Hi, we need a new floor toy for the big toy chain, for ages 3 and up: a police car that turns itself into a robot and back while it drives around, with lights and a siren. You switch it on, put it down and watch. There's no remote control, and it has to find its own way off when it runs into a chair leg. They'd take 200,000 a year. They also reopen the price every year, so I want to start at no more than 5 euros ex works without cells, with nothing in it that we'd regret paying for next year.

Their box and shelf allow a car of at most 250 x 120 mm, mirrors and all. As a robot it should stand at least 200 mm tall, with a proper head, chest, arms and legs, because that's what sells it. Keep it under 400 g with cells. It runs on three AA cells, 4.5 V, like the rest of their range. On fresh cells it should stay under 0.3 m/s so a small child can follow it, change shape within 4 seconds, and then hold each shape for at least 4 seconds so you can see what it is. It's for dry, hard floors indoors.

Children will grab it halfway through a change, and they'll fold the robot down by hand. Neither may break it. It also has to pass the toy safety standard (ISO 8124-1 or the local equivalent). That includes the 70 N pull on anything a child can get hold of. We also want a battery compartment that only opens with a tool. If something can't make the 70 N, tell me where and by how much before we order tools.

The designer's answer:

## What the brief asks of the mechanics

The toy must drive, steer off obstacles and lift its own body, at a price that leaves little room for motors and electronics. The load cases are:

- **Lifting.** The moving parts weigh about 131 g by estimate: hood and head 29 g at 125 mm from the lift pivot, torso and cabin 56 g at about 60 mm, arms 46 g at about 70 mm. Held level, that is about 0.10 N m.
- **Held in mid-change.** Something must slip before a gear breaks.
- **Folded by hand, or pulled with 70 N.** These forces enter the lift linkage from its long end.

## From car to robot, and what drives it

| Question | Chosen | Alternative | Why the alternative loses |
|---|---|---|---|
| How the body rises | Four-bar linkage: torso in front, cabin behind, hood on top | Hood and cabin as one hinged shell | About 250 mm tall, but the hood stands on end, shows its hollow side, and the head needs its own drive |
| What lifts it | The travel motor, through a crank that rests at both ends | A second, reversing motor | Adds a 17.5 g motor, a reversing driver and two end switches to a 5 euro toy |
| How it rests | Toothed sector with a locking rim | Plain crank, always turning | Never holds a shape for 4 s |
| How it finds its way | Driven wheels in a turret that can swing round | Bumper switch, steering and logic | More parts and wiring for the same behaviour |

The cabin link is 125 mm long and the torso link 122 mm. The cabin swings 108° and the hood tilts only 5°, so the bonnet becomes the chest. Height is 77 mm to the lift pivot, plus 125, plus 31 for the head: 233 mm. The folded car is about 224 mm long and 104 mm wide over its mirrors.

The cells lie across the floor between the axles, in a bay 55.8 x 44.8 mm inside. The gearbox sits on its roof.

## One motor, two outputs

A 130-size motor with a shaft at both ends gives 1 mN m at 4300 rpm.

**Travel.** Three stages give 2.8 x 3.2 x 2 = 17.9 to 1. The wheels turn at 240 rpm, and on 18 mm tyres that is 0.23 m/s. The last upright shaft runs down the turret's axis. When the toy is blocked, its tyres slip at 0.6 x 2.3 N x 9 mm = 12 mN m on the axle, or 6 mN m in that shaft (tyre load estimated). At 1 mN m the motor puts 9 mN m there before losses. The reaction swings the turret until it finds a free way. No wire crosses the turret.

**Lift.** A worm and three spur stages give 570 to 1, so the clutch shaft turns once in 60 x 570 / 4300 = 8.0 s. Its sector drives the crank's 16-tooth pinion during 144° of that turn, which takes 3.2 s. For the other 4.8 s the rim locks the pinion with the crank at a dead centre. The motor never reverses.

The crank's throw is 12.1 mm and the rocker on the cabin 15 mm, so the weight asks about 0.10 x 12.1 / 15 = 0.081 N m of the crank. With 456 to 1 from motor to crank and about 28% efficiency, the motor gives 0.63 mN m for this. Travel takes about 0.45 mN m more. At 1.08 mN m the motor runs at 4300 x (3.5 - 1.08) / (3.5 - 1) = 4160 rpm, and the change takes 3.3 s. The worm's lead angle is 5.7°, below the friction angle, so the body stays put when switched off.

With the lift done, the load falls to 0.45 mN m and the motor runs up to 4300 x (3.5 - 0.45) / (3.5 - 1) = 5250 rpm, so the hold shrinks to 4.8 x 4300 / 5250 = 3.9 s. Timing gears of 18 and 27 teeth instead of 20 and 25 would give 684 to 1: 4.7 s of hold and 3.8 s of change. But their teeth shift the clutch's sector by 3° against the crank's pinion, and its place has to be worked out anew, so that the linkage follows through the whole turn. The case has to be hollowed for them too: as drawn, the larger one would clear it by only 0.1 mm.

## When a child holds it

**In mid-stroke.** At stall the motor could put 3.5 mN m x 570 x 0.28 = 0.56 N m into the clutch shaft, or 0.67 at 684 to 1. A 25 N spring therefore holds the timing gear on six ramped teeth. The ramps alone hold 25 N x 7.1 mm x tan 30° = 0.10 N m. Friction should raise that to about 0.24, against some 0.15 for the lift with its own friction. Both are estimates to be tested.

**At rest.** The clutch can't help at a dead centre. The rod's lever there is 8.8 mm, so a push at the neck enters the rod 125 / 8.8 = 14 times over. The crank pin therefore bears on a shoe that snaps out along the rod at an estimated 42 N, about 3 N at the neck. The next stroke draws it home.

## Arms, head and legs follow

None of these has a drive of its own.

- **Arms.** A fixed pin 15.5 mm from the lift pivot draws a runner 25 mm along the cabin. Two ramps in it push the slotted struts 28 mm out. The doors ride on them, each with a dummy wheel and a gun that hangs level by its weight.
- **Head.** It sits on a flap in the hood. Two lugs on the cabin tip it up as the cabin turns against the hood.
- **Legs.** Torsion springs on the ankle pins hold them against the torso.

## Materials and tooling at 200,000 a year

At this volume every plastic piece we make is injection moulded. That asks for draft of 0.6° or more on most walls, walls mostly of 1.2 to 1.8 mm, and side cores for the cross holes.

| Pieces | Material | Process |
|---|---|---|
| Chassis, body, cabin, hood, torso, legs, doors, wheels | ABS | Injection moulding |
| Struts | Polyarylamide with 50% glass | Injection moulding |
| Head, guns, wheel inserts | ABS | Injection moulding, metallised |
| Lenses, light cap | PC | Injection moulding |
| Gearbox halves, rod shoe | PA6 | Injection moulding |
| Gears | Acetal and PA6, alternating at every mesh | Injection moulding |
| Turret and cover, crank, rod, runner | Acetal | Injection moulding |
| Tyres | TPE | Injection moulding |
| Hinge pins, clutch shaft | Steel | Cold headed |
| Plain shafts, axles | Steel | Cut from wire, knurled |
| Springs | Spring steel | Coiled |
| Cell contacts | Stainless spring steel | Stamped |
| Board | FR4 | Etched, soldered |

The linkage's hinges are 2.5 mm steel pins in 2.7 mm moulded holes. Ball bearings would add cost for no gain at these speeds. Each pin is knurled under its head and pressed into one of the pieces it joins.

Motor, speaker, slide switch, four self-flashing LEDs, resistors, fuse, plugs and screws are bought. Two tapping screws, 2.2 x 6.5 and 2.2 x 4.5 mm, serve the whole toy.

## Wires, assembly and service

The lamp wires cross the waist near its axis, run up the torso's back through two clips and cross into the hood near its hinge. The speaker has a smaller plug than all other leads, so it can't be swapped with a powered one. On the board, each lamp has a 150 ohm resistor, which keeps a red one at (4.5 - 2) / 150 = 17 mA, and the motor has a resettable fuse that carries 0.25 A and opens from 0.5 A.

1. Contacts, switch, speaker and board go into the chassis, then the rear axle.
2. The gearbox is filled in its left half, closed, and screwed on from below with its turret.
3. The foot cover brings the legs. The chest is pinned at the waist and its lamps plugged in.
4. The rear body goes on. The cabin, complete with arms, swings in and is pinned.
5. Cells go in last, behind a door with one captive screw.

Changing cells is the only service intended. The linkage pins are pressed.

## Check against the brief

| Target | Verdict |
|---|---|
| Car within 250 x 120 mm | Met: about 224 x 104 mm |
| Robot at least 200 mm, with head, chest, arms, legs | Met: 233 mm |
| Under 400 g with cells | To be tested: about 398 g by estimate, 69 g of it cells, which leaves only 2 g for the siren's parts and the rod's release |
| Three AA cells, 4.5 V; lights and siren | Cells and lights met, with four self-flashing LEDs; siren **missed** so far: the speaker is there, but the chip that drives it from the board isn't chosen yet; the board needs it, with its transistor |
| Under 0.3 m/s | To be tested: 0.23 m/s at 4300 rpm, but the motor runs faster when less loaded: 0.28 m/s at 5250 rpm |
| Change within 4 s | To be tested on fresh cells: 3.3 s at 4160 rpm, but 3.8 s at 684 to 1, and that rests on the estimated lift load |
| Hold at least 4 s | **Missed**: 4.8 s at 4300 rpm, but 3.9 s as the motor speeds up once the lift is done |
| Turns away from obstacles | To be tested |
| Dry, hard floors | Met; the turret clears the floor by 1.3 mm, so carpet and door sills can stop it |
| Held in mid-change, folded by hand | To be tested: clutch and shoe |
| 70 N pull | **Missed** at the rod and, by its sum, at the head's stops, below; elsewhere to be tested |
| Battery door opens only with a tool | Met: two tongues and a cross-recess screw hold it |
| Rest of the safety standard | To be tested |
| 5 euros ex works | Not costed; served by one motor, no end switches or steering logic, moulded bearings and two screw types; pieces, metallising and assembly have to be priced before tools are ordered |

**Shut car pried open, or standing robot pulled back, at the neck: at most 24 N.** Both pull on the rod, and the shoe gives no release that way. 24 N becomes 340 N in the rod, and 340 N x 1.8 mm / 12 mm³ = 51 MPa at the crank pin's root, near acetal's limit. The crank's shaft, with up to 73 MPa where it steps down to 6.4 mm, and the gearbox's left cheek, with about 86 MPa in its pivot hole, may give way sooner. The rod needs a release under pull too. Its place, its force and the stop that then holds the cabin at 70 N have to be worked out; a longer slot past the crank pin would run into the gearbox's rear screw lug in the shut car.

**Open arm pushed fore and aft: the struts bear 70 N in bending, but their twist and the plate behind them have to be tested.** The strut is 3.5 mm thick and its slot leaves 15.5 mm of width. In ABS it would hold at most 36 N where the door is fixed, and less farther out: 36 N x 37 mm / 31.6 mm³ = 42 MPa, about what ABS bears. The two struts cross behind the torso, and thicker ones would need a deeper body. The 1.5 mm plate that carries their posts has to be tested too. The struts are therefore polyarylamide with 50% glass, at some cost: at the arm's lower end, about 60 mm from the post, 70 N x 60 mm / 31.6 mm³ = 133 MPa, and it bears about 250. The twist that such a pull adds, about 70 N x 33 mm / 48 mm³ = 48 MPa of shear in the strut's two rails, would take glass-filled nylon to its limit of about 150, and has to be tested. So has a pull at the dummy wheel's top, about 60 mm off the strut's line: 70 N x 60 mm / 48 mm³ = 88 MPa of shear.

**Head pulled back with the hood held: tails and stops bear 70 N in bending, but the stops' roots only about 28 N in twist; the tails' twist and the plate round the stops have to be tested.** Two tails on the flap, 3.2 x 3.5 mm, stop it 8.6 mm below the hinge. They hold 70 N even at the head's top: 70 N x 31 / 8.6 / 2 = 126 N each, and 126 N x 1.8 mm / 5.97 mm³ = 38 MPa. Tails 2 mm thick would hold only about 55 N at the head's middle. The hood's stops for them are 4 mm thick: 126 N x 2.1 mm / 7.47 mm³ = 35 MPa at their root, where 2.6 mm would give 84 MPa. The frame's plate that carries them is 1.5 mm, and it ends beside the tails, which push 3.4 mm off the middle of each stop's root. Without help from the plate's edge, that twists the root with 126 N x 3.4 mm / 7.1 mm³ = 60 MPa of shear, more than ABS bears: at 42 / √3 = 24 MPa, the head's top holds 70 N x 24 / 60 = 28 N. The stops need a root that reaches in to the tails' line.

The rod's release and the stops' new root need a decision before tools are ordered.

Not yet drawn in the model that follows, and all needed before its release:

- For the moulds: rod release and cabin stop, wider root of the head's stops, timing gears with the sector's new place and the room for them in the case.
- For the board: siren chip with its transistor.

design.py (build123d, millimetres) builds the pieces and their assembly, and ends with product, the parts list, where each made piece names the folder of its shop programs. Its other words: bodies: what moves as one, the first standing still; joins: how the copies of a body hold; joints: a tree, each at 0 in the pose drawn; stops: copies that meet at the end of a range; loops: pins that close a linkage; couples: gears, screws, belts and cables; followers: pushed along until they touch; rolls: how it runs on the floor; springs: their two ends; cables: drawn only; order: each copy with the way it comes from, and how far; show: about six seconds of the product at work; along: threaded on before the wire is fixed; pushed: stays until it is moved on; yearly: how many are made in a year; spec: the ratings, loads, sizes and flows of such a product; turn: leaves its place by turning; drives: what moves each axis. Part 1 of 4:

FILE: design.py
"""Self-transforming police car robot: a bump-and-go toy that rears up from a car into a robot."""

from functools import cache
from math import acos, atan2, cos, degrees, dist, pi, radians, sin, sqrt, tan

from build123d import *


# ---- Moulding, pins and screws
WALL = 1.5
RIB = 1.2
COVE = WALL / 2  # the radius in the inside corner between two walls
DRAFT = 1
TAPER = 0.6  # the draft of ribs, bores and tall walls
PLAY = 0.3  # between pieces that pass each other
GLUE_GAP = 0.06
PIN = 2.5
PIN_HOLE = 2.7
PIN_SEAT = 2.48  # each seat is 1% under its pin or shaft, and grips by the knurl, which stands 0.1 proud all round
LEAD_IN = 0.3
PIN_HEAD, PIN_HEAD_H = 4.2, 1
PIN_LEAD, SHAFT_LEAD = 0.4, 0.2
PIVOT_PIN_L, ANKLE_PIN_L, NECK_PIN_L = 9, 20, 39
SHAFT = 2
SHAFT_HOLE, HUB_HOLE = 2.1, 2.2  # a bearing, and the clear end of a long hub
SHAFT_SEAT = 1.98
AXLE = 3
AXLE_HOLE, REAR_AXLE_HOLE = 3.2, 3.4  # the second lets the knurled end through
AXLE_SEAT = 2.97
SCREW, SCREW_HEAD, SCREW_HEAD_H, SCREW_PITCH = 2.2, 4.2, 1.8, 1
SCREW_L, WASHER_SCREW_L = 6.5, 4.5
COLLAR, COLLAR_H = 6.4, 0.6  # the head of a washer-head screw
PILOT = 1.8
CLEAR = 2.5
COUNTERBORE = 5
BOSS = 4.4
POST, POST_SLOT = 4.2, 4.5  # a guide post, and the slot or eye that runs on it
SIDES = (1, -1)
UP, DOWN, LEFT, RIGHT, FRONT, REAR = (0, 0, 1), (0, 0, -1), (1, 0, 0), (-1, 0, 0), (0, -1, 0), (0, 1, 0)

# ---- Skeleton: y and z of the cross axes, with the robot upright
ANKLE = (2.5, 38.5)
WAIST = (11, 58)  # torso on the gearbox
BACK = (42, 77)  # cabin on the gearbox
COLLARBONE = (14, 180)  # hood on the torso
NECK = (42, 202)  # hood and head on the cabin
REAR_AXLE = (68, 17.5)
TURRET_Y = -22
LIFT = 108  # the cabin's swing from robot to car
HEAD_BACK, HEAD_SWING, GUN_FOLD, LEG_FOLD = -3, 84, 72, 110
ROCKER = 15  # arm on the cabin that the rod lifts
YOKE = 15.5  # from the cabin's pivot to the fixed pin that draws the runner
ARM_SLOPE = 30
ARM_STROKE = 28
ARM_CROSS = 91.5  # where the two struts' lines cross, above the cabin's pivot
FRONT_WHEEL = (-63, 20)  # as a car
GUN_PIVOT = (60.5, 11.5)  # on the door, from its wheel

# ---- Chassis
FLOOR, RIM = 6.5, 13.5
HALF_WIDTH = 47.3
NOSE_R, NOSE_RIBS, WELL_R = 21.3, (35, 80), 19.2
AXLE_LUG = (32.7, 35.7)
TUB = [(0, TURRET_Y), (39.5, TURRET_Y), (39.5, 45), (36, 49), (36, 88), (30, 92.5), (0, 93)]
SILL = [(30, 10), (HALF_WIDTH, 10), (HALF_WIDTH, 47), (30, 47)]
APRON = [(0, 88.5), (45, 88.5), (42.5, 92), (28, 95), (0, 96)]
CELL, CELL_L, CELL_PITCH = 14.3, 50.3, 14.6  # IEC LR6 (AA)
CELL_Y, CELL_Z = 36, 15.4
BAY_X, BAY_Y, BAY_TOP = 27.9, 22.4, 22.8  # half sizes inside
DECK = 24.2  # top of the bay, on which the gearbox sits
REBATE = 1.5
LATCH = (0, 7.5)  # the battery door's screw
KEEPER, KEEPER_T = 4.4, 0.4  # the washer that keeps that screw in its door
DOOR_T, LATCH_W = 2.5, 14  # of the battery door
LATCH_END, LATCH_GAP = LATCH[1] - 3.3, 0.8  # the gap before the latch takes its gate mark, and a fingernail
TONGUE_X, TONGUE_W, TONGUE_T, TONGUE_L = 20, 10, 2, 5.2
CONTACT_T, CONTACT_LOW, CONTACT_HIGH = 0.15, 10.3, 22.7
CONTACT_GAP, CONTACT_BAR, CONTACT_LEG = 1.6, 1.8, 2.6
FINGER_W, FINGER_ANGLE, FINGER_R = (6.8, 3.6), 20, 0.8  # wide at its root, narrow from its knee
FINGER_TIP, FINGER_TIP_ANGLE = 2.9, 45  # leads the cell in, and meets the wall before the finger can set
TOE_L, TOE_ANGLE = 2.5, 20  # each leg's end is bent against its rail
BRIDGE = (-CELL_PITCH / 2, CELL_PITCH / 2)
TAG_W, TAG_L, TAG_HOLE = 2.8, 4, 1.2  # folded over on the bay's roof
CONTACT_X = 27.7
FOOT_SCREW = (29, -14)
BODY_SCREWS = [(34, 43), (28, 84)]
BODY_POST = 43  # height at which the chassis meets the rear body's bosses
GEARBOX_SCREWS = [(18.5, -8, 18.9), (19.5, 78, 25.5)]
BOARD_AT, BOARD_SIZE = (-25.3, 26, 29.5), (23, 25, 1.2)
BOARD_HOLES = [(-8, -9), (8, 9)]
SWITCH_AT, SWITCH_EARS = (-21, 5.5, 13.1), 9.5
SPEAKER_AT = (0, 76, 9)
SOUND_SLOTS = {0: 10, 4: 9, 8: 6}  # half length at each x

# ---- Foot cover
PLATE = RIM + WALL
COVER_END = 9.7
FOOT_X = 34.3
NOSE_TOP = 21
FOOT_SIDE = [(-22.5, RIM), (-22, 22.3), (-10, 26.8), (-9.5, 27.8), (-4, 29), (-3.5, 30.7), (COVER_END - 0.3, 30.7), (COVER_END, RIM)]
RIDGE_SIDE = [(-46, RIM), (-45.9, 19.8), (-27.5, 29.3), (-26, 32.3), (0.5, 45.5), (5.3, 45.5), (8.2, RIM)]  # its open end leans for the mould's shut-off
RIDGE_X = 15.2
CROWN = [(0, -38), (5, -38), (8.5, -33), (6, -33.5), (5.5, -30.5), (2.8, -33), (0, -29)]
CROWN_INSIDE = [(0, -36.8), (4.2, -36.8), (5.3, -34.8), (4.5, -33.2), (2.5, -35), (0, -31.6)]
TOE = [(22, -21.3), (25.5, -21.3), (25.8, -18.5), (29, -18.5), (29, -21.3), (32.5, -21.3), (33.2, -10.6), (30.3, -10.6), (29.8, -14.6), (23.5, -14.6), (23.2, -10.6), (20.8, -10.6)]
ANKLE_LUG = (30.3, 33.3)
RIDGE_PANEL = (-11.5, 11.5, -24.5, -3)
RIDGE_RINGS = {(0, -18.5): 7, (0, -8): 5}
RIDGE_BEVEL, PANEL_GROOVE = 1.1, (9.4, 10.2, -22.5, -9)
RIDGE_LEDGES = {16.8: [(-21, 22), (-20.5, 25.5), (-4.5, 31.5), (-4.5, 28)], 15.8: [(-17, 26), (-16.5, 30.5), (-4.5, 34.5), (-4.5, 30)]}  # on its flanks, by their outer faces

# ---- Rear body: half sections from the middle out, as (x, z) at each y
DECK_ROWS = {
    8: [(0, 58), (18, 56), (25, 52), (34, 49), (42, 47), (49, 43)],
    26: [(0, 64), (17, 62), (24, 57), (33, 55), (42, 53.5), (49, 50)],
    50: [(0, 68.5), (16, 67), (24, 61), (32, 58.5), (42, 57.5), (49, 53.5)],
    72: [(0, 65), (16, 64.5), (23, 59), (32, 57), (42, 57.5), (49, 51)],
    88: [(0, 58.5), (14, 58), (21, 55), (32, 54), (42, 53.5), (49, 46)],
    100: [(0, 52), (13, 51.5), (20, 50), (32, 49.5), (42, 48), (49, 41)],
}
REAR_PLAN = [(0, 0), (HALF_WIDTH, 0), (HALF_WIDTH, 87, 12), (42, 94.4, 8), (0, 96.5, 200)]
REAR_SIDE = [(16.5, RIM), (17.5, 24), (26.5, 53), (31, 76), (80, 76), (88, 53), (96, 38), (97, RIM)]
PILLAR = [(36, 10), (41.5, 10), (43.3, 12), (43.3, 27), (36, 27)]
PILLAR_SIDE = [(10, RIM), (11, 66.5), (13, 69), (18, 69), (24, 50), (27, RIM)]
PILLAR_WEB = 43  # inside, the web between pillar and tail ends here in a flat land
SHIN_SIDE = [(10, RIM), (10.8, 52), (16, 52), (32, 56), (33, RIM)]
DECK_GAP = (20.4, 51.6)  # half width and end of the opening through which the body rises
ROCKER_GAP = (24, 26)  # half width and start of its wider part
# The engine cover closes round the cabin's pivot, and keeps fingers from crank and rod
COWL_SIDE = [(37, 45), (39, 68), (45, 68.6), (49.4, 72.6), (49.4, 78.6), (52, 78.6), (58, 72), (82, 60), (82, 45)]
COWL_PLAN = [(0, 30), (ROCKER_GAP[0] + WALL, 30), (ROCKER_GAP[0] + WALL, 56), (19.5, 78), (0, 84)]
COWL_PANEL = [(4, 59.5), (20, 59.5), (17.5, 69), (4, 69)]
VENT, VENT_MOUTH = [(36, 55), (42, 53.5), (42, 72), (36, 69)], [(36.8, 55.8), (41.2, 54.7), (41.2, 57.5), (36.8, 58.6)]
SHOULDER = [(43.4, 20), (45.6, 20), (45.4, 44), (45, 66), (44, 74), (43.2, 66), (43, 44)]  # the sunk strip along the flank's top
INTAKE, PILLAR_SEAM = (43.6, 45.9), 53.5  # the sunk face behind the door; the step in the pillar's front
CORNER_FIN = [(83, RIM), (91, RIM), (94.5, 37), (88.5, 44), (83, 27)]
REAR_ARCH = 19.5
SKIRT, SKIRT_PANEL = [(17, RIM), (18.5, 30), (47, 32.5), (47, RIM)], [(44, RIM), (43, 28), (34, 27), (29, RIM)]
FIN_SIDE = [(56, 66), (74, 69), (76, 69), (78, 60), (56, 60)]
SPOILER_AT = (0, 84, 66)
SPOILER_POST = (17, 0)
SPOILER_SEAT = 60.6
WING_ROWS = {0: (-3, 12.5), 20: (-5, 9), 44: (-8, 3)}  # leading and trailing edge at each x
END_PLATE = [(-13, -7.6), (-14.5, -5), (-4, 4), (1.5, 5), (4.5, 0), (0, -5), (-9, -8)]
END_PLATE_X = 44

# ---- Wheels
WHEEL_D, WHEEL_W, INSERT_D, INSERT_T = 35, 8, 29, 2
REAR_WHEEL_X, FRONT_WHEEL_X = 39.3, 42
SPOKES, WHEEL_BEVEL = 8, 1
HUB, HUB_PEG, HUB_PEG_L = 7, 3.6, 2.5
INSERT_X = WHEEL_W - INSERT_T - 0.6
GATE_FLAT = 0.5  # on the insert's rim, so that its gate mark clears the wheel
WHEEL_SCREW_R, WHEEL_ANGLE = 11.9, 112.5
WHEEL_WINDOW = [(5.2, 0), (8, 1.7), (11.2, 2), (13, 0.9), (13, -0.9), (11.2, -2), (8, -1.7)]
WHEEL_FORK = [(9.8, 0), (12.9, 1.7), (12.9, -1.7)]

# ---- Leg, from the ankle: half width, front and chamfer at each z
LEG_X = 23.5
LEG_BACK = 5.5
LEG_ROWS = {-6.5: (6.3, -3.6, 0.6), -1: (6.5, -4.4, 0.6), 4.5: (6.5, -4.4, 0.6), 9.5: (6.5, -2.4, 0.9), 16: (6, -1.4, 1.5),
            23: (6.6, -1, 1.5), 42: (6.4, -0.6, 2.2), 52: (6, -0.4, 2.2), 59: (4.8, 0.2, 2), 63: (1.6, 1.2, 0.6)}
SHIN = [(0, 23), (3, 23.3), (5.2, 26.5), (3.2, 41.5), (0, 41.5)]
KNEE_CHEVRONS = (45, 50.5, 56)
INSTEP = [(3.6, 10), (2.6, 13.6), (1, 14.8)]
LEG_STUD = (0, 19.5)
SKID, SKID_R, SKID_W = (6.9, 57.5), 8, 1.6  # crest of the rounded rib on which the leg rides over the torso's plates
LEG_TIP_BACK = [(LEG_BACK, 46), (2.8, 63)]  # the side walls fall back from the skid

# ---- Torso, from the waist: half outlines as (x, z)
TORSO = [(0, 115), (26.5, 115), (28.5, 106), (28.5, 86), (27, 74), (29.5, 54), (29, 41), (22, 38), (12.5, 44.5), (7.5, 33.5), (0, 30.5)]
CHEST_Y, CHEST_SWEEP, CHEST_LEAN = -3.9, 0.13, 0.02
TORSO_BACK = [(2, -6), (2, 8), (2.3, 28), (0.8, 34), (0.8, 46), (2.3, 58), (5.5, 88), (5.5, 100), (3.6, 115), (3.6, 128), (30, 128), (30, -6)]
TORSO_LUG = (12.3, 15.3)
TORSO_TOP_LUG = (19.3, 22.3)
WAIST_BAR = [(-1, 6), (-4, 5.2), (-5.3, 3), (-5.3, -2), (-4.2, -3.6), (0, -3.6)]
WAIST_ROOM = [(4, 15), (0, 15), (0, 4.2), (-2.6, 3.9), (-3.8, 2.2), (-3.8, -0.6), (-4.3, -1.5), (-6, -1.4), (-6, -4), (4, -4)]
CHEST_V = [(0, 74.3), (5.3, 79.6), (17.5, 74), (27.6, 87), (27.6, 98.3), (12.1, 99.8), (0, 85.8)]
CHEST_WINDOW = [(8.7, 84.3), (15.1, 80), (24, 89.5), (24, 92.5), (17.1, 93)]
CHEST_HEX = [(11.9, 107.6), (14, 104.5), (23, 104.3), (25.1, 107.2), (23, 110.6), (14, 110.6)]
CHEST_TOP = [(0, 108.4), (2, 108.4), (6.3, 114.2), (0, 114.2)]
CHEST_TICKS, CHEST_CREASE = (16.3, 20.2), [(5.3, 79.9), (8.7, 84.3), (8.2, 84.6), (4.8, 80.2)]
CHEST_BAR = [(13, 101.2), (27, 99.9), (27, 101), (14, 102.2)]
STERNUM = [(0, 68), (11, 73.9), (5.3, 78), (0, 72.8)]
CHEST_WING = [(4, 108), (6.5, 106), (10.3, 109), (9.8, 112.8), (8, 113.2)]
CHEST_BROW = [(0, 105), (7.5, 98), (10, 101.5), (5.5, 104.6), (0, 107)]
CHEST_DIAMOND = [(0, 90.5), (4.4, 96.2), (0, 101.5)]
ABS = [(0, 50.3), (7.3, 53.4), (11.9, 73), (0, 66.8)]
ABS_CHEVRONS = (53.7, 56.7, 59.5, 62.4)
CROTCH = [(0, 31.5), (6.8, 34.2), (11.8, 48.5), (8.5, 51.8), (0, 48.5)]
HIP_TOP = [(17, 62.8), (18.2, 60.8), (26.2, 61.8), (25.8, 70.4)]
HIP_MIDDLE = [(14.8, 50.8), (27.8, 54), (26.2, 61), (18, 59.8)]
HIP_LOW = [(12.9, 49.2), (22.7, 42.4), (28, 43.6), (27.6, 52.6), (25.6, 52), (26, 46), (22.8, 45), (16.6, 49.8)]
HOSE, HOSE_RIBS, HOSE_R, HOSE_SUNK = ((16.3, 64.2), (25.8, 79.8)), 5, 2.4, 1.1
CHEST_STUD, CROTCH_STUDS = 96.2, (38.5, 44)
BRACKET_X, BRACKET_Z = 7.5, 12
RIB_CAGE = (53.5, 57.5, 61.5)
WIRE_CLIPS, WIRE_CLIP_W = (42, 84), 2.9

# ---- Cabin, from its pivot: half sections as (x, y) at each z
CABIN_ROWS = {
    -7: [(0, 4), (17, 3), (29, 0), (32.3, -14)],
    2: [(0, 7.8), (19, 7), (30, 4), (33, -14)],
    20: [(0, 13.5), (21, 12.3), (30.5, 7.5), (33.3, -14)],
    38: [(0, 17.5), (23, 16), (31.5, 9.5), (34, -14)],
    56: [(0, 18.5), (25, 16.5), (35.3, 10.5), (37.8, -14)],
    80: [(0, 16), (27, 14), (36, 9.5), (37.9, -14)],
    100: [(0, 12.5), (28, 10), (35.8, 6), (37.9, -14)],
    113: [(0, 9.5), (28, 7), (35.3, 3.5), (37.5, -14)],
}
CABIN_ENDS = (-6.8, 112.8)
CABIN_RIM = [(1, -12), (1, -4.8), (-9, -2), (-9, 34), (-2.2, 44), (-2.2, 120), (30, 120), (30, -12)]
WINDSCREEN = [(0, 57), (22, 55), (25.5, 98), (0, 104)]
LINK_PLATE = [(0, 43), (25, 43), (31, 50), (35.2, 60), (35.2, 76), (34, 80), (33.8, 106.8, 2), (0, 106.8)]
RUNNER = [(5, 50), (9, 51), (33.6, 62.5), (33.6, 69.5), (30, 72.5), (22, 72.5), (6, 65), (0, 65)]
CABIN_LUG = (12.3, 15.3)
INNER_LUG, ROD_LUG = (6.2, 9.2), (18.8, 22)  # with it they fork round the gearbox's cheek and round the rod
NECK_LUG = (13.2, 16.1)
STRUT_T, STRUT_W = 3.5, 20
LINK_Y = -2.2  # front of the link plate
STRUT_Y = {1: -9.8, -1: -6}  # fronts of the left and right strut, which cross behind the torso
RUNNER_Y, RUNNER_T = -0.5, 2
STRUT_POSTS = (17, 37)  # along the strut from the middle
STRUT_END = 40  # x of the door's bosses, as a car
STRUT_PEG, STRUT_PEG_AT, STRUT_SEAT = 3.6, (6.6, -6), 7  # the peg's x and its place across the strut
FOOT_T = 2
FOOT_HOLES = [(-12.4, 64), (-12.4, 73)]  # (y, z) from the cabin's pivot, as a car
RUNNER_POSTS, RUNNER_REST, FORK_X = (22, 47), 68, 5
LINK_SCREWS = [(20, 46), (27, 103.5)]

# ---- Door, from its wheel, lying as on the car: y rearward, z up
DOOR_SILL = -4.5
DOOR_ARCH = 21
DOOR = [(19, DOOR_SILL), (78.2, DOOR_SILL - 2.5), (81.7, 16), (84, 35), (61, 36.5), (35, 33), (24, 31.5), (6, 34), (6.5, 26), (14, 21), (15, 12)]
DOOR_ROWS = {  # outer face as (x, z) at each y
    2: [(49, -6), (48.6, 3), (48.4, 19), (47.4, 28), (44.6, 38)],
    24: [(49.2, -6), (48.6, 3), (48.6, 17), (47.4, 27), (44.8, 38)],
    44: [(49.2, -6), (47.2, 2), (47.8, 18), (47, 27), (45, 38)],
    64: [(49.2, -6), (46.8, 3), (47.6, 20), (46.8, 28), (45.1, 38)],
    85: [(49.2, -6), (46.2, 7), (47.4, 22), (46.6, 29), (45.2, 38)],
}
DOOR_FLARE = 0.7  # arch and sill stand so far proud of the door's hollow flank
DOOR_FLANK = [(19, 40), (22, 25), (28, 13), (31, 3.5), (37, 2), (43, -1.5), (90, -4), (90, 40)]
DOOR_CREASE = [(52, 9), (66, 5.5), (77.3, -2), (65, 2.5)]
SILL_X, SILL_SLOT = 43.7, (21, 31, 45)  # the sill meets the liner in a seam, which widens behind the arch
LINER_FLANGE = [(6, -1), (15, -1.6), (21, DOOR_SILL), (72.4, DOOR_SILL), (72.4, DOOR_SILL + RIB), (21.3, DOOR_SILL + RIB), (15.3, -0.4), (6, 0.2)]
FLANGE_H, NECK_RIB = 1.4, [(9, 7.5), (19, 12), (18.5, 13.1), (8.5, 8.6)]
LINER = [(10, -1.3), *LINER_FLANGE[1:4], (72.4, 31), (61, 32), (35, 30), (24, 28.5), (17, 22), (16, 13), (8, 12)]
LINER_SCREWS, LINER_SEAT = [(33, 18.5), (68.5, 18.5)], 41.6
MIRROR = [(26, 27.5), (32, 26.5), (32, 30.8), (28, 30.5)]
MIRROR_TIP = [(31, 28.5), (31.8, 28.4), (31.8, 29.5), (31.2, 29.5)]
WING_TOP = [(6.3, 32.3), (24, 29.8), (33, 30.9), (33, 32.5), (24, 31.4), (6.3, 33.9)]
GUN_X, GUN_T, GUN_EYE_T = 37.7, 4.4, 2.4
GUN = [(2, 2), (-3, 5), (-4, 9.5), (-7, 13), (-19, 13), (-23, 10.4), (-25, 10.4), (-25, 6.8), (-28.5, 5.5), (-22.5, 0.8), (-20, 0.8), (-19.4, 3.2),
       (-18, 3.2), (-15, -3), (-4, -3)]
GUN_PANELS = [[(-5.5, 7), (-7.6, 11.9), (-18.6, 11.9), (-23.5, 9), (-23.5, 7)], [(-14.3, -2), (-11, -2), (-14.2, 5), (-17.5, 5)], [(-9.5, -2), (-5.5, -2), (-8.7, 5), (-12.7, 5)]]
GUN_STOP = (-13.5, -10.5, -8, -3)  # the rib under the gun, from its pivot
BARREL_Z, BARREL_D, MUZZLE = 9, 3, -39
MUZZLE_BLOCK = [(-33, 11.6), (-37.4, 11.6), (-37.4, 7.2), (-36, 6), (-33, 5.85)]
GUN_RAIL = [(-24, 9), (MUZZLE + 0.1, 9), (MUZZLE + 0.1, 8.3), (-36, 5.8), (-24, 5.3)]  # its smooth underside, then the grip's sloping front, ride on the foot plate as the car shuts

# ---- Hood, from the neck: half sections as (x, z) at each y
LIP = -26
HOOD_ROWS = {
    -48: [(0, -15.5), (15, -16.5), (33, -19), (35.5, -19), (42, -21), (49, -27)],
    -41: [(0, -7.3), (15, -8.3), (34, -11), (36, -10.5), (42, -12), (49, -19)],
    -35: [(0, -2), (15, -2.5), (34.5, -5.6), (36.5, -4.6), (42, -5.6), (49, -13)],
    -26: [(0, 1.6), (15, 1.5), (33, 0.2), (35.7, 1.8), (42.3, 0.8), (49, -6.5)],
    -17: [(0, 4.2), (15, 4.2), (31, 3.8), (34.5, 6.8), (43, 5.8), (49, -0.5)],
    -6: [(0, 7.4), (15, 7.4), (30, 7), (35, 11), (44, 10.2), (49, 4.5)],
    6: [(0, 10.9), (15, 10.9), (31, 10.5), (37, 13.6), (45, 13.3), (49, 8)],
    18: [(0, 14.3), (15, 14.3), (33, 12.5), (39, 13.8), (45.5, 13.3), (49, 8.5)],
}
HOOD_PLAN = [(0, -47), (9, -46), (22, -42), (36, -36.7), (42.3, -35), (47.6, -27), (48, 16), (37, 12), (15, 6), (0, 6)]
HOOD_ROOM = [(0, -41.3), (10, -40.5), (22, -36.7), (36.5, -31.3), (37, -34.8), (41.4, -33.6), (46.1, -26.6), (46.5, 30), (0, 30)]
GRILLE_FLOOR = [(0, -42.8), (10, -42), (22, -38.2), (36, -33)]
GRILLE = [(0, LIP + WALL), (35, LIP + WALL), (35, -8.2), (22, -11.3), (9, -15), (0, -15.8)]
SPLITTER = [(0, -50.5), (15, -50), (17.5, -52.5), (33, -43), (48, -33.5), (48, -10), (0, -10)]
GRILLE_BAR = [(0, -19.3), (9, -18.6), (35.5, -13), (35.5, -11.7), (9, -17.3), (0, -18)]
GRILLE_FIN = [(9.3, -14), (10.7, -14), (17.9, LIP + 1), (16.4, LIP + 1)]
GRILLE_STAY = [(15, -13), (16.6, -12.6), (29, LIP + 1), (27.2, LIP + 1)]
GRILLE_TIE = (26.1, 27.3, -14.5, -9)
CORNER_BLOCK = [(29.5, -41), (37.5, -38.8), (42.5, -36.2), (42.5, -33), (29.5, -33)]
CORNER_FACE = [(29.7, LIP + 1), (44, LIP + 1), (44, -18.8), (31.3, -18.8)]
CORNER_VENTS, CORNER_FLOOR = [[(31.5, -23.4), (36.4, -23.4), (36.4, -20), (32.4, -20)], [(37.8, -23.4), (40.8, -23.4), (40.6, -20), (37.8, -20)]], -35.8
CANARD = [(-33, LIP), (-32, -15), (-26, -12.5), (-21, -17), (-14, LIP)]
HOOD_ARCH, HOOD_ARCH_R = (9.5, -19.5), 24
HATCH = [(0, -34.4), (10.2, -34.4), (12.75, -30.5), (12.75, 20), (0, 20)]
SCOOP, SCOOP_DEPTH = [(15, -22), (30, -16.5), (30, -3), (15, -9)], 1.2
SCOOP_VENT = [(16.5, -12.6), (28.5, -6.8), (28.5, -4.6), (16.5, -9.4)]
BONNET_SEAM = [(34.9, -36), (35.5, -36), (32.3, -19.7), (30.3, -15), (29.7, -15), (31.7, -19.8)]
LAMP = [(37, -39), (42.2, -37), (42.4, -31), (44.8, -20), (45.4, -7), (43.6, -7), (39, -22), (37, -31)]
LAMP_LOW = -13.5
LAMP_FACETS = [[(38.4, -33.4), (41.3, -33), (41.6, -29.5), (38.6, -29.5)], [(38.9, -28), (41.9, -28), (42.9, -23.5), (40, -23.5)], [(40.4, -22), (43.2, -22), (44.6, -10), (43.7, -10)]]
LAMP_FLUTES = (38.4, 40.6)
LENS_LIP = (37.3, 39.7, -36.2, -34.9)  # takes the gate
LENS_ROOM = [(30, -36.8), (52, -31), (52, 10), (30, 10)]
LAMP_AT = (40.5, -27.5)
FRAME_SIDE = [(-38, -17), (-24.5, -17), (-15, -6.5), (4, -6.5), (4, -5), (-15.7, -5), (-25.2, -15.5), (-38, -15.5)]
FRAME_SCREWS = [(34.5, -28, -17), (29, -11.5, -6.5)]
FRAME_WIRES = (24, -27)  # the hole for the beacons' wires
FRAME_LUG = (16.4, 19)
FRAME_PLAN = [(0, -37), (14, -37), (33, -31.3), (36, -30.4), (41, -31), (44, -27), (43, -23.5), (34, -22), (33, -8), (21, -5), (21, 3.5), (16.2, 3.5), (16.2, -23),
              (13.2, -24.7), (13.2, -32.5), (0, -32.5)]

# ---- Head, from the neck
FLAP_X = 12.4
FACE_Y = -8
FLAP_PLANE, FLAP_LEAN, FLAP_TOP = 7.4, 22, 30  # the flap's underside from the neck, its lean, and its height
FACE = [(0, 31), (7.5, 30), (11.3, 24.5), (12.3, 16), (11.6, 9), (7.5, 3), (0, -1)]
FACE_ROWS = {FACE_Y: 1, -13: 0.95, -16.5: 0.82, -18.7: 0.6, -19.8: 0.3}  # how much of the outline is left at each y
FACE_MIDDLE = 15
FACE_SCREW_Z = 17
CAP_X, CAP_LOW, CAP_HIGH, CAP_FRONT = 9.2, 24.8, 30.6, -14.3
BEACON = (5, (CAP_LOW + CAP_HIGH) / 2)
LED, LED_L, LED_FLANGE, LED_FLANGE_H, LED_LEAD, LED_LEAD_L = 3, 5.15, 3.8, 1, 1.25, 4
FACE_PEG_Z = 8
FLAP_WIRES = (-4.4, 4.1)  # where the beacons' wires enter the flap's sides, close to the neck's axis
CAP_EYE, CAP_TAB_W = 7.4, 6  # the cap's tab ends in an eye on the head's screw boss
TAIL_T, TAIL_STOP_T = 3.2, 4  # thickness of the flap's tails and of their stops, for 70 N at the head's top in bending; their twist is to be tested
FLAP_TAIL = (-3.8, -9, 15.5)  # front of the cabin's lug, on which the flap's tail bears, and how far down and out it reaches
BROW = [(0, 15.6), (1.2, 15.8), (6.8, 18.8), (9.2, 17.8), (9.4, 19.4), (6.4, 20.4), (0, 18)]
CREST = [(0, 18.4), (1.6, 19.2), (3.8, 24.4), (0, 24.4)]
NOSE = [(0, 10.8), (2, 11.3), (0.9, 16), (0, 16)]
CHEEK = [(2.4, 11), (4.4, 11.7), (8.4, 11.4), (10.2, 13), (10, 14.4), (8.2, 12.9), (3.2, 13)]
MOUTH = [(0, 2.8), (2.6, 3.4), (4.2, 6.2), (3.4, 9.2), (1.6, 10.2), (0, 10.2)]
EYE = [(1.7, 15.2), (3, 13.7), (5.8, 14.2), (6.8, 17.8)]
CHEEK_VENT = [(7.4, 14), (9.2, 15), (8, 16.8)]
EAR = [(10, 9), (FLAP_X, 10), (FLAP_X, 18.5), (10, 20)]
GORGET = [(0, -3.6), (5, -3.6), (10.5, 0.5), (11.5, 8), (0, 8)]
THROAT = [(0, -3.2), (3, -3.2), (4.5, 2), (0, 2)]
JAW = (6.3, 9)
TEMPLE_RIBS = (20.4, 22.4)

# ---- Motor and gearing
MOTOR_AT = (3, 33.5)  # front of the can
MOTOR_D, MOTOR_FLATS, MOTOR_L, MOTOR_CAP = 20.1, 15.1, 25, 5  # size 130
MOTOR_BOSS, MOTOR_BOSS_H = 6.1, 1.6
MOTOR_SHAFT = (-9, 38)  # both ends, from the front of the can
MOTOR_TAG = (3.5, 23)
MOTOR_RPM, MOTOR_TORQUE, STALL_TORQUE = 4300, 0.001, 0.0035  # in N m, behind fresh cells and the fuse: 4.1 V under load
MODULE, PRESSURE_ANGLE, BACKLASH = 0.5, 20, 0.06
MESH_PLAY, WORM_PLAY = 0.05, 0.1  # on the centres of crown and timing gears, and of the worm; the pinions' spur gears have none
CRANK_MODULE, TIMING_MODULE, DWELL_MODULE = 0.6, 0.8, 1
PINION, PINION_SHIFT, PINION_L = 10, 0.3, 4
CROWN_GEAR, TURRET_GEAR, AXLE_CROWN = 28, 32, 20
WORM_WHEEL, IDLER, CRANK_GEAR = 30, 40, 38
TIMING_PINION, TIMING_GEAR, TIMING_SLOPE = 20, 25, -20  # the clutch's shaft lies behind the crank, so many degrees lower
SECTOR, SECTOR_TEETH, DWELL_PINION = 20, 6, 16  # as full gears; the sector keeps six whole teeth, and two of the pinion's are narrow
LOCK_RIM, LOCK_GAP, SECTOR_LEAD = 19.9, 18, 36  # the sector's rim ends so many degrees before its first tooth; how far that tooth stands from the pinion
START_W, START_GAP = 1.3, 0.9  # width of the pinion's two narrow teeth, and their room beside the rim
WORM_D, WORM_Y, WORM_L = 5, 37, 8
WEB, CROWN_HUB = 1.3, 1.9
SHAFT_L, CROSS_SHAFT_L, DRIVE_AXLE_L, REAR_AXLE_L = 16, 20, 26, 82
GEAR_END_X = -4.4
END_PLAY = 0.15  # behind a crown gear
GEAR_SEAT_END, CROWN_SEAT_TOP = 3.3, -3  # beyond these, the long hubs are bored clear and drafted
WORM_WHEEL_X, IDLER_X, CRANK_GEAR_X = (-1, 1), (3.5, 6.5), (-0.5, 3)
TIMING_GEAR_X, SECTOR_X, DWELL_PINION_X = (-5.1, -1.9), (-9.6, -5.6), (-9.9, -5.6)
SECTOR_GAP = 1  # from the sector's face to the timing pinion's teeth, which pass beside it whatever their end play
THRUST_RING, GATE_ROOM = 8.4, 0.6  # rings take the end thrust, so that no gate mark rubs
TURRET_GEAR_Z = (20.4, 23.2)
CRANK = (60.5, 43.5)
CRANK_HUB, CRANK_JOURNAL, CRANK_FLATS, CRANK_CORE, CRANK_PIN_D = 7.6, 6.4, 4.6, 3.2, 5
CRANK_FIT = 0.12
ROD_X, ROD_W = (15.6, 18.6), 11.5
SHOE_NECK, SHOE_BARB, SHOE_L, SHOE_FLANGE = 3.2, 0.6, 8.6, (9, 1.2)
SHOE_RELEASE, SHOE_RETURN = 30, 8  # the barb's flanks: it lets go at 42 N in the rod and comes back with 15 N; its nose is long enough to latch in spite of the pins' play
CLUTCH_D, CLUTCH_RING, CLUTCH_TEETH, NOTCH_PLAY = 17.4, (6, 8.2), 6, 0.25
CLUTCH_TOOTH, CLUTCH_FLANK = (3, 0.6), 30  # width and height
CLUTCH_SHAFT, CLUTCH_HOLE, CLUTCH_SEAT = 4, 4.1, 3.96
CLUTCH_SHAFT_X, CLUTCH_COLLAR, SPRING_X = (-13.2, 11.8), (6, 0.9), (-3.1, 6.7)
WASHER, WASHER_HOLE, WASHER_T = 9, 4.3, 0.8  # ISO 7089 M4
CLIP, CLIP_GROOVE, CLIP_T, CLIP_MOUTH = 7, 3.2, 0.6, 2.7  # DIN 6799 3.2
SPRING_WIRE, SPRING_D, SPRING_COILS, SPRING_FREE = 1, 8.6, 4, 14.2  # 25 N as fitted: greased, the clutch skips at 0.24 N m; the lift needs 0.15 there
LEG_WIRE, LEG_COIL_R, LEG_COIL_TURNS, LEG_COIL_PITCH, LEG_PRELOAD = 0.4, 2.2, 8.25, 0.5, 40
LEG_SPRING_ARMS = (6, 11)
SPRING_NOTCH, SPRING_NOTCH_W = 2, 0.6  # depth and root of the V that seats the rear arm, behind the middle of each leg

# ---- Gearbox
CASE_X, CASE_WALL, CASE_FLOOR = 12, 1.3, 18.6
CASE = [(-32.4, CASE_FLOOR), (3.5, CASE_FLOOR), (7, DECK), (90.6, DECK, 12.5), (90.6, 45, 12), (74, 57.4, 12), (44, 57.4), (38, 53.6), (27, 53.6, 9), (27, 42.7),
        (-1, 42.7), (-14, 36.3), (-24, 30.4), (-27, 27.2), (-32.4, 24.2)]
CASE_SCREWS = [(-1.6, 23.4), (65, 28.2), (47.8, 53.4)]
CHEEK_X, CHEEK_BOSS_X, CHEEK_LEAD = 9.5, 6.5, 0.6
CASE_LUG_H = 5.6
SHELF_Z = 25.6
BULKHEAD, BULKHEAD_X = (8.4, 10, 41.6, 50.8), 16.4  # closes the gap under the waist

# ---- Turret
TURRET_R, TURRET_LOW, TURRET_TOP, TURRET_NECK, NECK_FIT = 17.6, 1.3, 17.3, 5, 0.12
TURRET_SCREW_Y = 11.5
TURRET_PINION_Z = 11.8
TYRE_D, TYRE_T, TYRE_W, TYRE_STRETCH, TREADS = 18, 1.5, 3.5, 0.4, 24
DRIVE_WHEEL_X = (8.5, 13)
AXLE_RIB = (6.8, 8.2)

# ---- Electric parts
SPEAKER_D, SPEAKER_H, SPEAKER_RIM, SPEAKER_RIM_H = 28, 5, 2, 0.6
SPEAKER_TRAY, SPEAKER_FLOOR, SPEAKER_CUP, SPEAKER_VENT = 2.6, 22, 13.5, 2.2
SWITCH_BODY, SWITCH_PLATE, SWITCH_TRAVEL, SWITCH_PINS, SWITCH_KNOB = (14, 7, 6), 0.4, 3, 4, 7.5  # miniature slide switch
PH = {"pitch": 2, "pin": 0.64, "hole": 0.75, "width": 5.9, "depth": (-2.8, 1.7), "height": 6, "grip": 2}  # JST PH, two poles
ZH = {"pitch": 1.5, "pin": 0.5, "hole": 0.73, "width": 4.5, "depth": (-2.2, 1.3), "height": 4.5, "grip": 1.5}  # JST ZH, two poles
WIRE, LAMP_WIRE = 0.9, 0.7  # AWG 28 and 32
BUNDLE = (18.6, 52)  # where the lamps' wires pass under the gearbox's right cheek
SOCKETS = {"supply": (0, -9), "motor": (7.5, -9), "speaker": (0, 9), "left lamp": (7.5, 0), "left beacon": (0, 0), "right beacon": (-7.5, 0), "right lamp": (-7.5, 9)}  # on the board
RESISTORS, FUSE = [(x, -5) for x in (-9.5, -5.5, -1.5, 2.5)], (8, -5)  # on the board, between two rows of sockets
SERIES = {use: ZH if use == "speaker" else PH for use in SOCKETS}  # the speaker's plug fits no other socket, and no other plug fits its own


# ---- Sketches and features. An outline is a list of corners (a, b) or (a, b, radius), seen along "x", "y" or "z".
def spot(axis, a, b, level):
    level = level(a, b) if callable(level) else level
    return Vector({"x": (level, a, b), "y": (a, level, b), "z": (a, b, level)}[axis])


def whole(half):
    """An outline from its half at a >= 0."""
    return half + [(-p[0], *p[1:]) for p in half[::-1] if p[0]]


def rect(a0, a1, b0, b1):
    return [(a0, b0), (a1, b0), (a1, b1), (a0, b1)]


def turned(point, angle, about=(0, 0)):
    a, b, t = point[0] - about[0], point[1] - about[1], radians(angle)
    return about[0] + a * cos(t) - b * sin(t), about[1] + a * sin(t) + b * cos(t)


def polar(about, radius, angle):
    return about[0] + radius * cos(radians(angle)), about[1] + radius * sin(radians(angle))


def bearing(a, b):
    return degrees(atan2(b[1] - a[1], b[0] - a[0]))


def seen_from(origin, point):
    return point[0] - origin[0], point[1] - origin[1]


def wrap(*circles):
    """The outline that runs anticlockwise round circles (a, b, radius)."""
    normals = [bearing(c, d) - degrees(acos((c[2] - d[2]) / dist(c[:2], d[:2]))) for c, d in zip(circles, circles[1:] + circles[:1])]
    corners = []
    for c, start, end in zip(circles, normals[-1:] + normals, normals):
        sweep = (end - start) % 360
        steps = 2 if c[2] and sweep > 120 else 1
        corners += [(*polar(c, c[2] / cos(radians(sweep / steps / 2)), start + sweep * (k + 0.5) / steps), c[2]) for k in range(steps)]
    return corners


def slot(a, b, width):
    return wrap((*a, width / 2), (*b, width / 2))


def shrunk(outline, inset):
    """The outline moved inward, its radii following."""
    pts = [Vector(p[0], p[1]) for p in outline]
    hand = 1 if sum(a.cross(b).Z for a, b in zip(pts, pts[1:] + pts[:1])) > 0 else -1
    corners = []
    for before, p, after, given in zip(pts[-1:] + pts, pts, pts[1:] + pts[:1], outline):
        u, v = (p - before).normalized(), (after - p).normalized()
        q = p + Vector(-u.Y - v.Y, u.X + v.X) * (hand * inset / (1 + u.dot(v)))
        radius = given[2] if len(given) > 2 else 0
        corners.append((q.X, q.Y, radius and radius - inset * (1 if hand * u.cross(v).Z > 0 else -1)))
    return corners


def sides_of(axis, outline, level):
    """The lines and arcs of an outline."""
    pts, corners = [Vector(p[0], p[1]) for p in outline], []
    for before, p, after, given in zip(pts[-1:] + pts, pts, pts[1:] + pts[:1], outline):
        u, v = (p - before).normalized(), (after - p).normalized()
        radius, half = given[2] if len(given) > 2 else 0, radians(u.get_angle(v) / 2)
        marks = [p - u * radius * tan(half), p + (v - u).normalized() * radius * (1 / cos(half) - 1), p + v * radius * tan(half)] if radius else [p]
        corners.append([spot(axis, m.X, m.Y, level) for m in marks])
    edges = []
    for this, then in zip(corners, corners[1:] + corners[:1]):
        if len(this) == 3:
            edges.append(Edge.make_three_point_arc(*this))
        if (then[0] - this[-1]).length > 1e-5:
            edges.append(Edge.make_line(this[-1], then[0]))
    return edges


def prism(axis, outline, start, end, draft=0, inset=0):
    """The outline drawn from start to end, narrowing by the draft. A level may be a sloping plane: a function of a and b."""
    depth = (spot(axis, *outline[0][:2], end) - spot(axis, *outline[0][:2], start)).length
    near = sides_of(axis, shrunk(outline, inset), start)
    far = sides_of(axis, shrunk(outline, inset + depth * tan(radians(draft))), end)
    faces = [Face(Wire(near)), Face(Wire(far))]
    for a, b in zip(near, far):
        if a.geom_type == GeomType.LINE:
            faces.append(Face(Wire.make_polygon([a @ 0, a @ 1, b @ 1, b @ 0])))
        else:
            faces.append(Face.revolve(Edge.make_line(a @ 0, b @ 0), degrees(a.length / a.radius), Axis(a.arc_center, (a % 0).cross(a % 0.1))))
    return Solid(Shell(faces)).fix()


def cone(axis, centre, d, start, end, draft=0):
    a, b = spot(axis, *centre[:2], start), spot(axis, *centre[:2], end)
    plane = Plane(a, z_dir=b - a)
    if draft:
        return Solid.make_cone(d / 2, d / 2 - (b - a).length * tan(radians(draft)), (b - a).length, plane)
    return Solid.make_cylinder(d / 2, (b - a).length, plane)


def skin(axis, rows, ruled=False):
    """A body lofted through outlines, given by their levels."""
    return Solid.make_loft([Wire(sides_of(axis, outline, level)) for level, outline in rows.items()], ruled)


def flowing(axis, rows):
    """A smooth body through sections that are open lines of corners, rounded off; the last two corners of each close it."""
    wires = []
    for level, outline in rows.items():
        *line, a, b = [spot(axis, *p[:2], level) for p in outline]
        marks = [line[0], *((p + q * 4 + r) / 6 for p, q, r in zip(line, line[1:], line[2:])), line[-1]]
        wires.append(Wire([Edge.make_spline(marks, parameters=list(range(len(marks)))), *Wire.make_polygon([line[-1], a, b, line[0]], close=False).edges()]))
    return Solid.make_loft(wires)


def mirrored(body):
    return body, body.mirror(Plane.YZ)


def mirror_image(piece):
    with BuildPart() as image:
        add(piece)
        mirror(about=Plane.YZ, mode=Mode.REPLACE)
    return image.part


def put(body, both=False, mode=Mode.ADD):
    """Adds a body to the piece in hand, and with both its mirror image too."""
    add(body, mode=mode)
    if both:
        add(body.mirror(Plane.YZ), mode=mode)


def take(body, both=False):
    put(body, both, Mode.SUBTRACT)


def pad(axis, outline, start, end, draft=0, both=False):
    put(prism(axis, outline, start, end, draft), both)


def pocket(axis, outline, start, end, draft=0, both=False):
    take(prism(axis, outline, start, end, draft), both)


def boss(axis, centre, d, start, end, draft=0, both=False):
    put(cone(axis, centre, d, start, end, draft), both)


def bore(axis, centre, d, start, end, draft=0, both=False, lead=0):
    """A hole from its mouth at start, with a lead-in chamfer."""
    take(cone(axis, centre, d, start, end, draft), both)
    if lead:
        take(cone(axis, centre, d + 2 * lead, start, start + (1.5 if end > start else -1.5) * lead, 45), both)


def pilot(axis, centre, start, end, both=False):
    """The cored hole in which a tapping screw forms its thread."""
    bore(axis, centre, PILOT, start, end, TAPER, both, lead=0.3)


def pin_hole(centre, d, mouth, end):
    """A hole along x in a drafted lug, with a lead-in at its mouth."""
    way = 1 if end > mouth else -1
    return cone("x", centre, d + 2 * (LEAD_IN + 0.1), mouth - way * 0.1, mouth + way * 1.5 * LEAD_IN, 45).fuse(cone("x", centre, d, mouth, end))


def pair(centre, d, mouth, end):
    """The sizes of a pin hole on the left, and of its mirror image."""
    return [(centre, d, side * mouth, side * end) for side in SIDES]


def pin_holes(holes):
    for hole in holes:
        take(pin_hole(*hole))


def drafted(face, run):
    """Where a lug's outer face stands, so far from its root."""
    return face - run * tan(radians(TAPER))


def common(body, *others):
    for other in others:
        body = Compound(body.intersect(other).solids())
    return body


def lug(profile, span, pull, root, tip, draft=TAPER):
    """A plate with a side profile, span[0] to span[1] thick in x at its root and drafted along the pull to its tip."""
    return common(prism("x", profile, span[0] - 1, span[1] + 1), prism(pull, rect(*span, -300, 300), root, tip, draft))


def coved(room, edges, radius=COVE):
    """A room with these edges rounded, so that the walls round it meet in a radius."""
    return room.solid().fillet(radius, list(edges))


def floor_edges(room, way):
    """The edges of the face of a room that lies farthest along the way."""
    return room.faces().sort_by(Axis((0, 0, 0), way))[-1].edges()


def raised(plane, by):
    return lambda a, b: plane(a, b) + by


def slope(p, q):
    """The level that runs through two points (b, level), whatever a is."""
    return lambda a, b: p[1] + (b - p[0]) * (q[1] - p[1]) / (q[0] - p[0])


def relief(axis, outline, plane, rise, bevel, both=True, foot=0.3):
    """A bevelled plate that stands rise off a face and has the outline on top. One that starts at a = 0 is a half."""
    way = 1 if rise > 0 else -1
    middle = both and not outline[0][0]
    low = shrunk(whole(outline) if middle else outline, -bevel)[:len(outline)]
    rings = [[spot(axis, *p[:2], raised(plane, by)) for p in ring] for ring, by in ((low, -way * foot), (outline, rise))]
    faces = [Face(Wire.make_polygon(ring)) for ring in rings]
    faces += [Face(Wire.make_polygon([rings[0][k - 1], rings[0][k], rings[1][k], rings[1][k - 1]])) for k in range(len(outline))]
    put(Solid(Shell(faces)).fix(), both)


def chevron(z, width, rise, thick):
    """Half of a V whose point lies at z."""
    return [(0, z), (width, z + rise), (width, z + rise + thick), (0, z + thick)]


# ---- Places that follow from the skeleton. The crank stands at the dead centre at which the robot is upright.
# At its dead centres the clutch can't skip: a push on the shoulders comes into the rod 14 times over, and from 3 N the rod's shoe lets go.
THROW = ROCKER * sin(radians(LIFT / 2))
ROD = sqrt(dist(BACK, CRANK) ** 2 - (ROCKER * cos(radians(LIFT / 2))) ** 2)
ROD_ANGLE = bearing(CRANK, BACK) + degrees(acos(ROD / dist(BACK, CRANK)))
CRANK_PIN = polar(CRANK, THROW, ROD_ANGLE)
ROCKER_PIN = polar(CRANK, THROW + ROD, ROD_ANGLE)
YOKE_PIN = polar(BACK, YOKE, 180 + LIFT / 2)
RUNNER_STROKE = 2 * YOKE * sin(radians(LIFT / 2))
# Each pin's head stops on the outer face of its lug
ANKLE_PIN_X, WAIST_PIN_X, COLLAR_PIN_X = drafted(ANKLE_LUG[1], 6), TORSO_LUG[1] - 0.1, drafted(TORSO_TOP_LUG[1], 5)
BACK_PIN_X, ROD_PIN_X, NECK_PIN_X = drafted(CABIN_LUG[1], 12), drafted(ROD_LUG[1], 26), drafted(FRAME_LUG[1] + 0.5, 3.4)
CHASSIS_HOLES = pair(REAR_AXLE, REAR_AXLE_HOLE, drafted(AXLE_LUG[1], 9), AXLE_LUG[0] - PLAY)
FOOT_COVER_HOLES = pair(ANKLE, PIN_SEAT, ANKLE_PIN_X, RIDGE_X - 3)
LEG_HOLES, FLAP_HOLES = (pair((0, 0), PIN_HOLE, half - 0.1, 1) for half in (LEG_ROWS[-1][0], FLAP_X))

TORSO_HOLES = pair((0, 0), PIN_SEAT, WAIST_PIN_X, TORSO_LUG[0] - PLAY) + pair(seen_from(WAIST, COLLARBONE), PIN_SEAT, COLLAR_PIN_X, TORSO_TOP_LUG[0] - PLAY)
CABIN_HOLES = [*pair((0, 0), PIN_SEAT, BACK_PIN_X, INNER_LUG[0] - PLAY), *pair(seen_from(BACK, NECK), PIN_HOLE, drafted(NECK_LUG[1], 9), NECK_LUG[0] - PLAY),
               (seen_from(BACK, ROCKER_PIN), PIN_SEAT, ROD_PIN_X, CABIN_LUG[0] - PLAY)]
FRAME_HOLES = [*pair(seen_from(NECK, COLLARBONE), PIN_HOLE, drafted(FRAME_LUG[1], 6), 14),
               *(((0, 0), d, side * NECK_PIN_X, side * (FRAME_LUG[0] - PLAY)) for side, d in zip(SIDES, (PIN_HOLE, PIN_SEAT)))]


def pitch_radius(teeth, module=MODULE):
    return module * teeth / 2


PINION_REACH, IDLER_REACH = (pitch_radius(PINION, m) + m * PINION_SHIFT for m in (MODULE, CRANK_MODULE))  # from a pinion's axis to its mate's pitch line
CROWN_REACH = PINION_REACH + MESH_PLAY
MOTOR_PINION_Y = MOTOR_AT[0] + MOTOR_SHAFT[0]
CROWN_Y = TURRET_Y + pitch_radius(TURRET_GEAR) + PINION_REACH
CROWN_Z = MOTOR_AT[1] - CROWN_REACH
WORM_WHEEL_AT = (WORM_Y, MOTOR_AT[1] + WORM_D / 2 + pitch_radius(WORM_WHEEL) + WORM_PLAY)
SPANS = pitch_radius(IDLER) + PINION_REACH, pitch_radius(CRANK_GEAR, CRANK_MODULE) + IDLER_REACH, dist(WORM_WHEEL_AT, CRANK)
IDLER_AT = polar(WORM_WHEEL_AT, SPANS[0], bearing(WORM_WHEEL_AT, CRANK) - degrees(acos((SPANS[0] ** 2 + SPANS[2] ** 2 - SPANS[1] ** 2) / (2 * SPANS[0] * SPANS[2]))))
DRIVE_AXLE = (TURRET_Y, TYRE_D / 2)
CLUTCH_AT = polar(CRANK, pitch_radius(TIMING_PINION + TIMING_GEAR, TIMING_MODULE) + MESH_PLAY, TIMING_SLOPE)
CLUTCH_RATIO = WORM_WHEEL * IDLER * CRANK_GEAR * TIMING_GEAR / (PINION ** 2 * TIMING_PINION)
STROKE = 180 * DWELL_PINION / SECTOR  # degrees of each turn of the clutch in which the crank moves


# ---- Base
CELL_YS = [CELL_Y + k * CELL_PITCH for k in (-1, 0, 1)]
BAY = rect(-BAY_X, BAY_X, CELL_Y - BAY_Y, CELL_Y + BAY_Y)
BOARD_SCREWS = [(BOARD_AT[0] + x, BOARD_AT[1] + y) for x, y in BOARD_HOLES]
SWITCH_SCREWS = [(SWITCH_AT[0] + side * SWITCH_EARS, SWITCH_AT[1]) for side in SIDES]
TAGS = [(side * CONTACT_X, CELL_Y + side * CELL_PITCH) for side in SIDES]
BRIDGE_TAGS = [(side * CONTACT_X, CELL_Y - side * CELL_PITCH / 2) for side in SIDES]


def screw_boss(centre, foot, top, depth, both=False):
    """An upright boss with the pilot hole of a tapping screw in its free end."""
    way = 1 if top > foot else -1
    boss("z", centre, BOSS + 2 * abs(top - foot) * tan(radians(TAPER)), foot, top, TAPER, both)
    pilot("z", centre, top, top - way * depth, both)
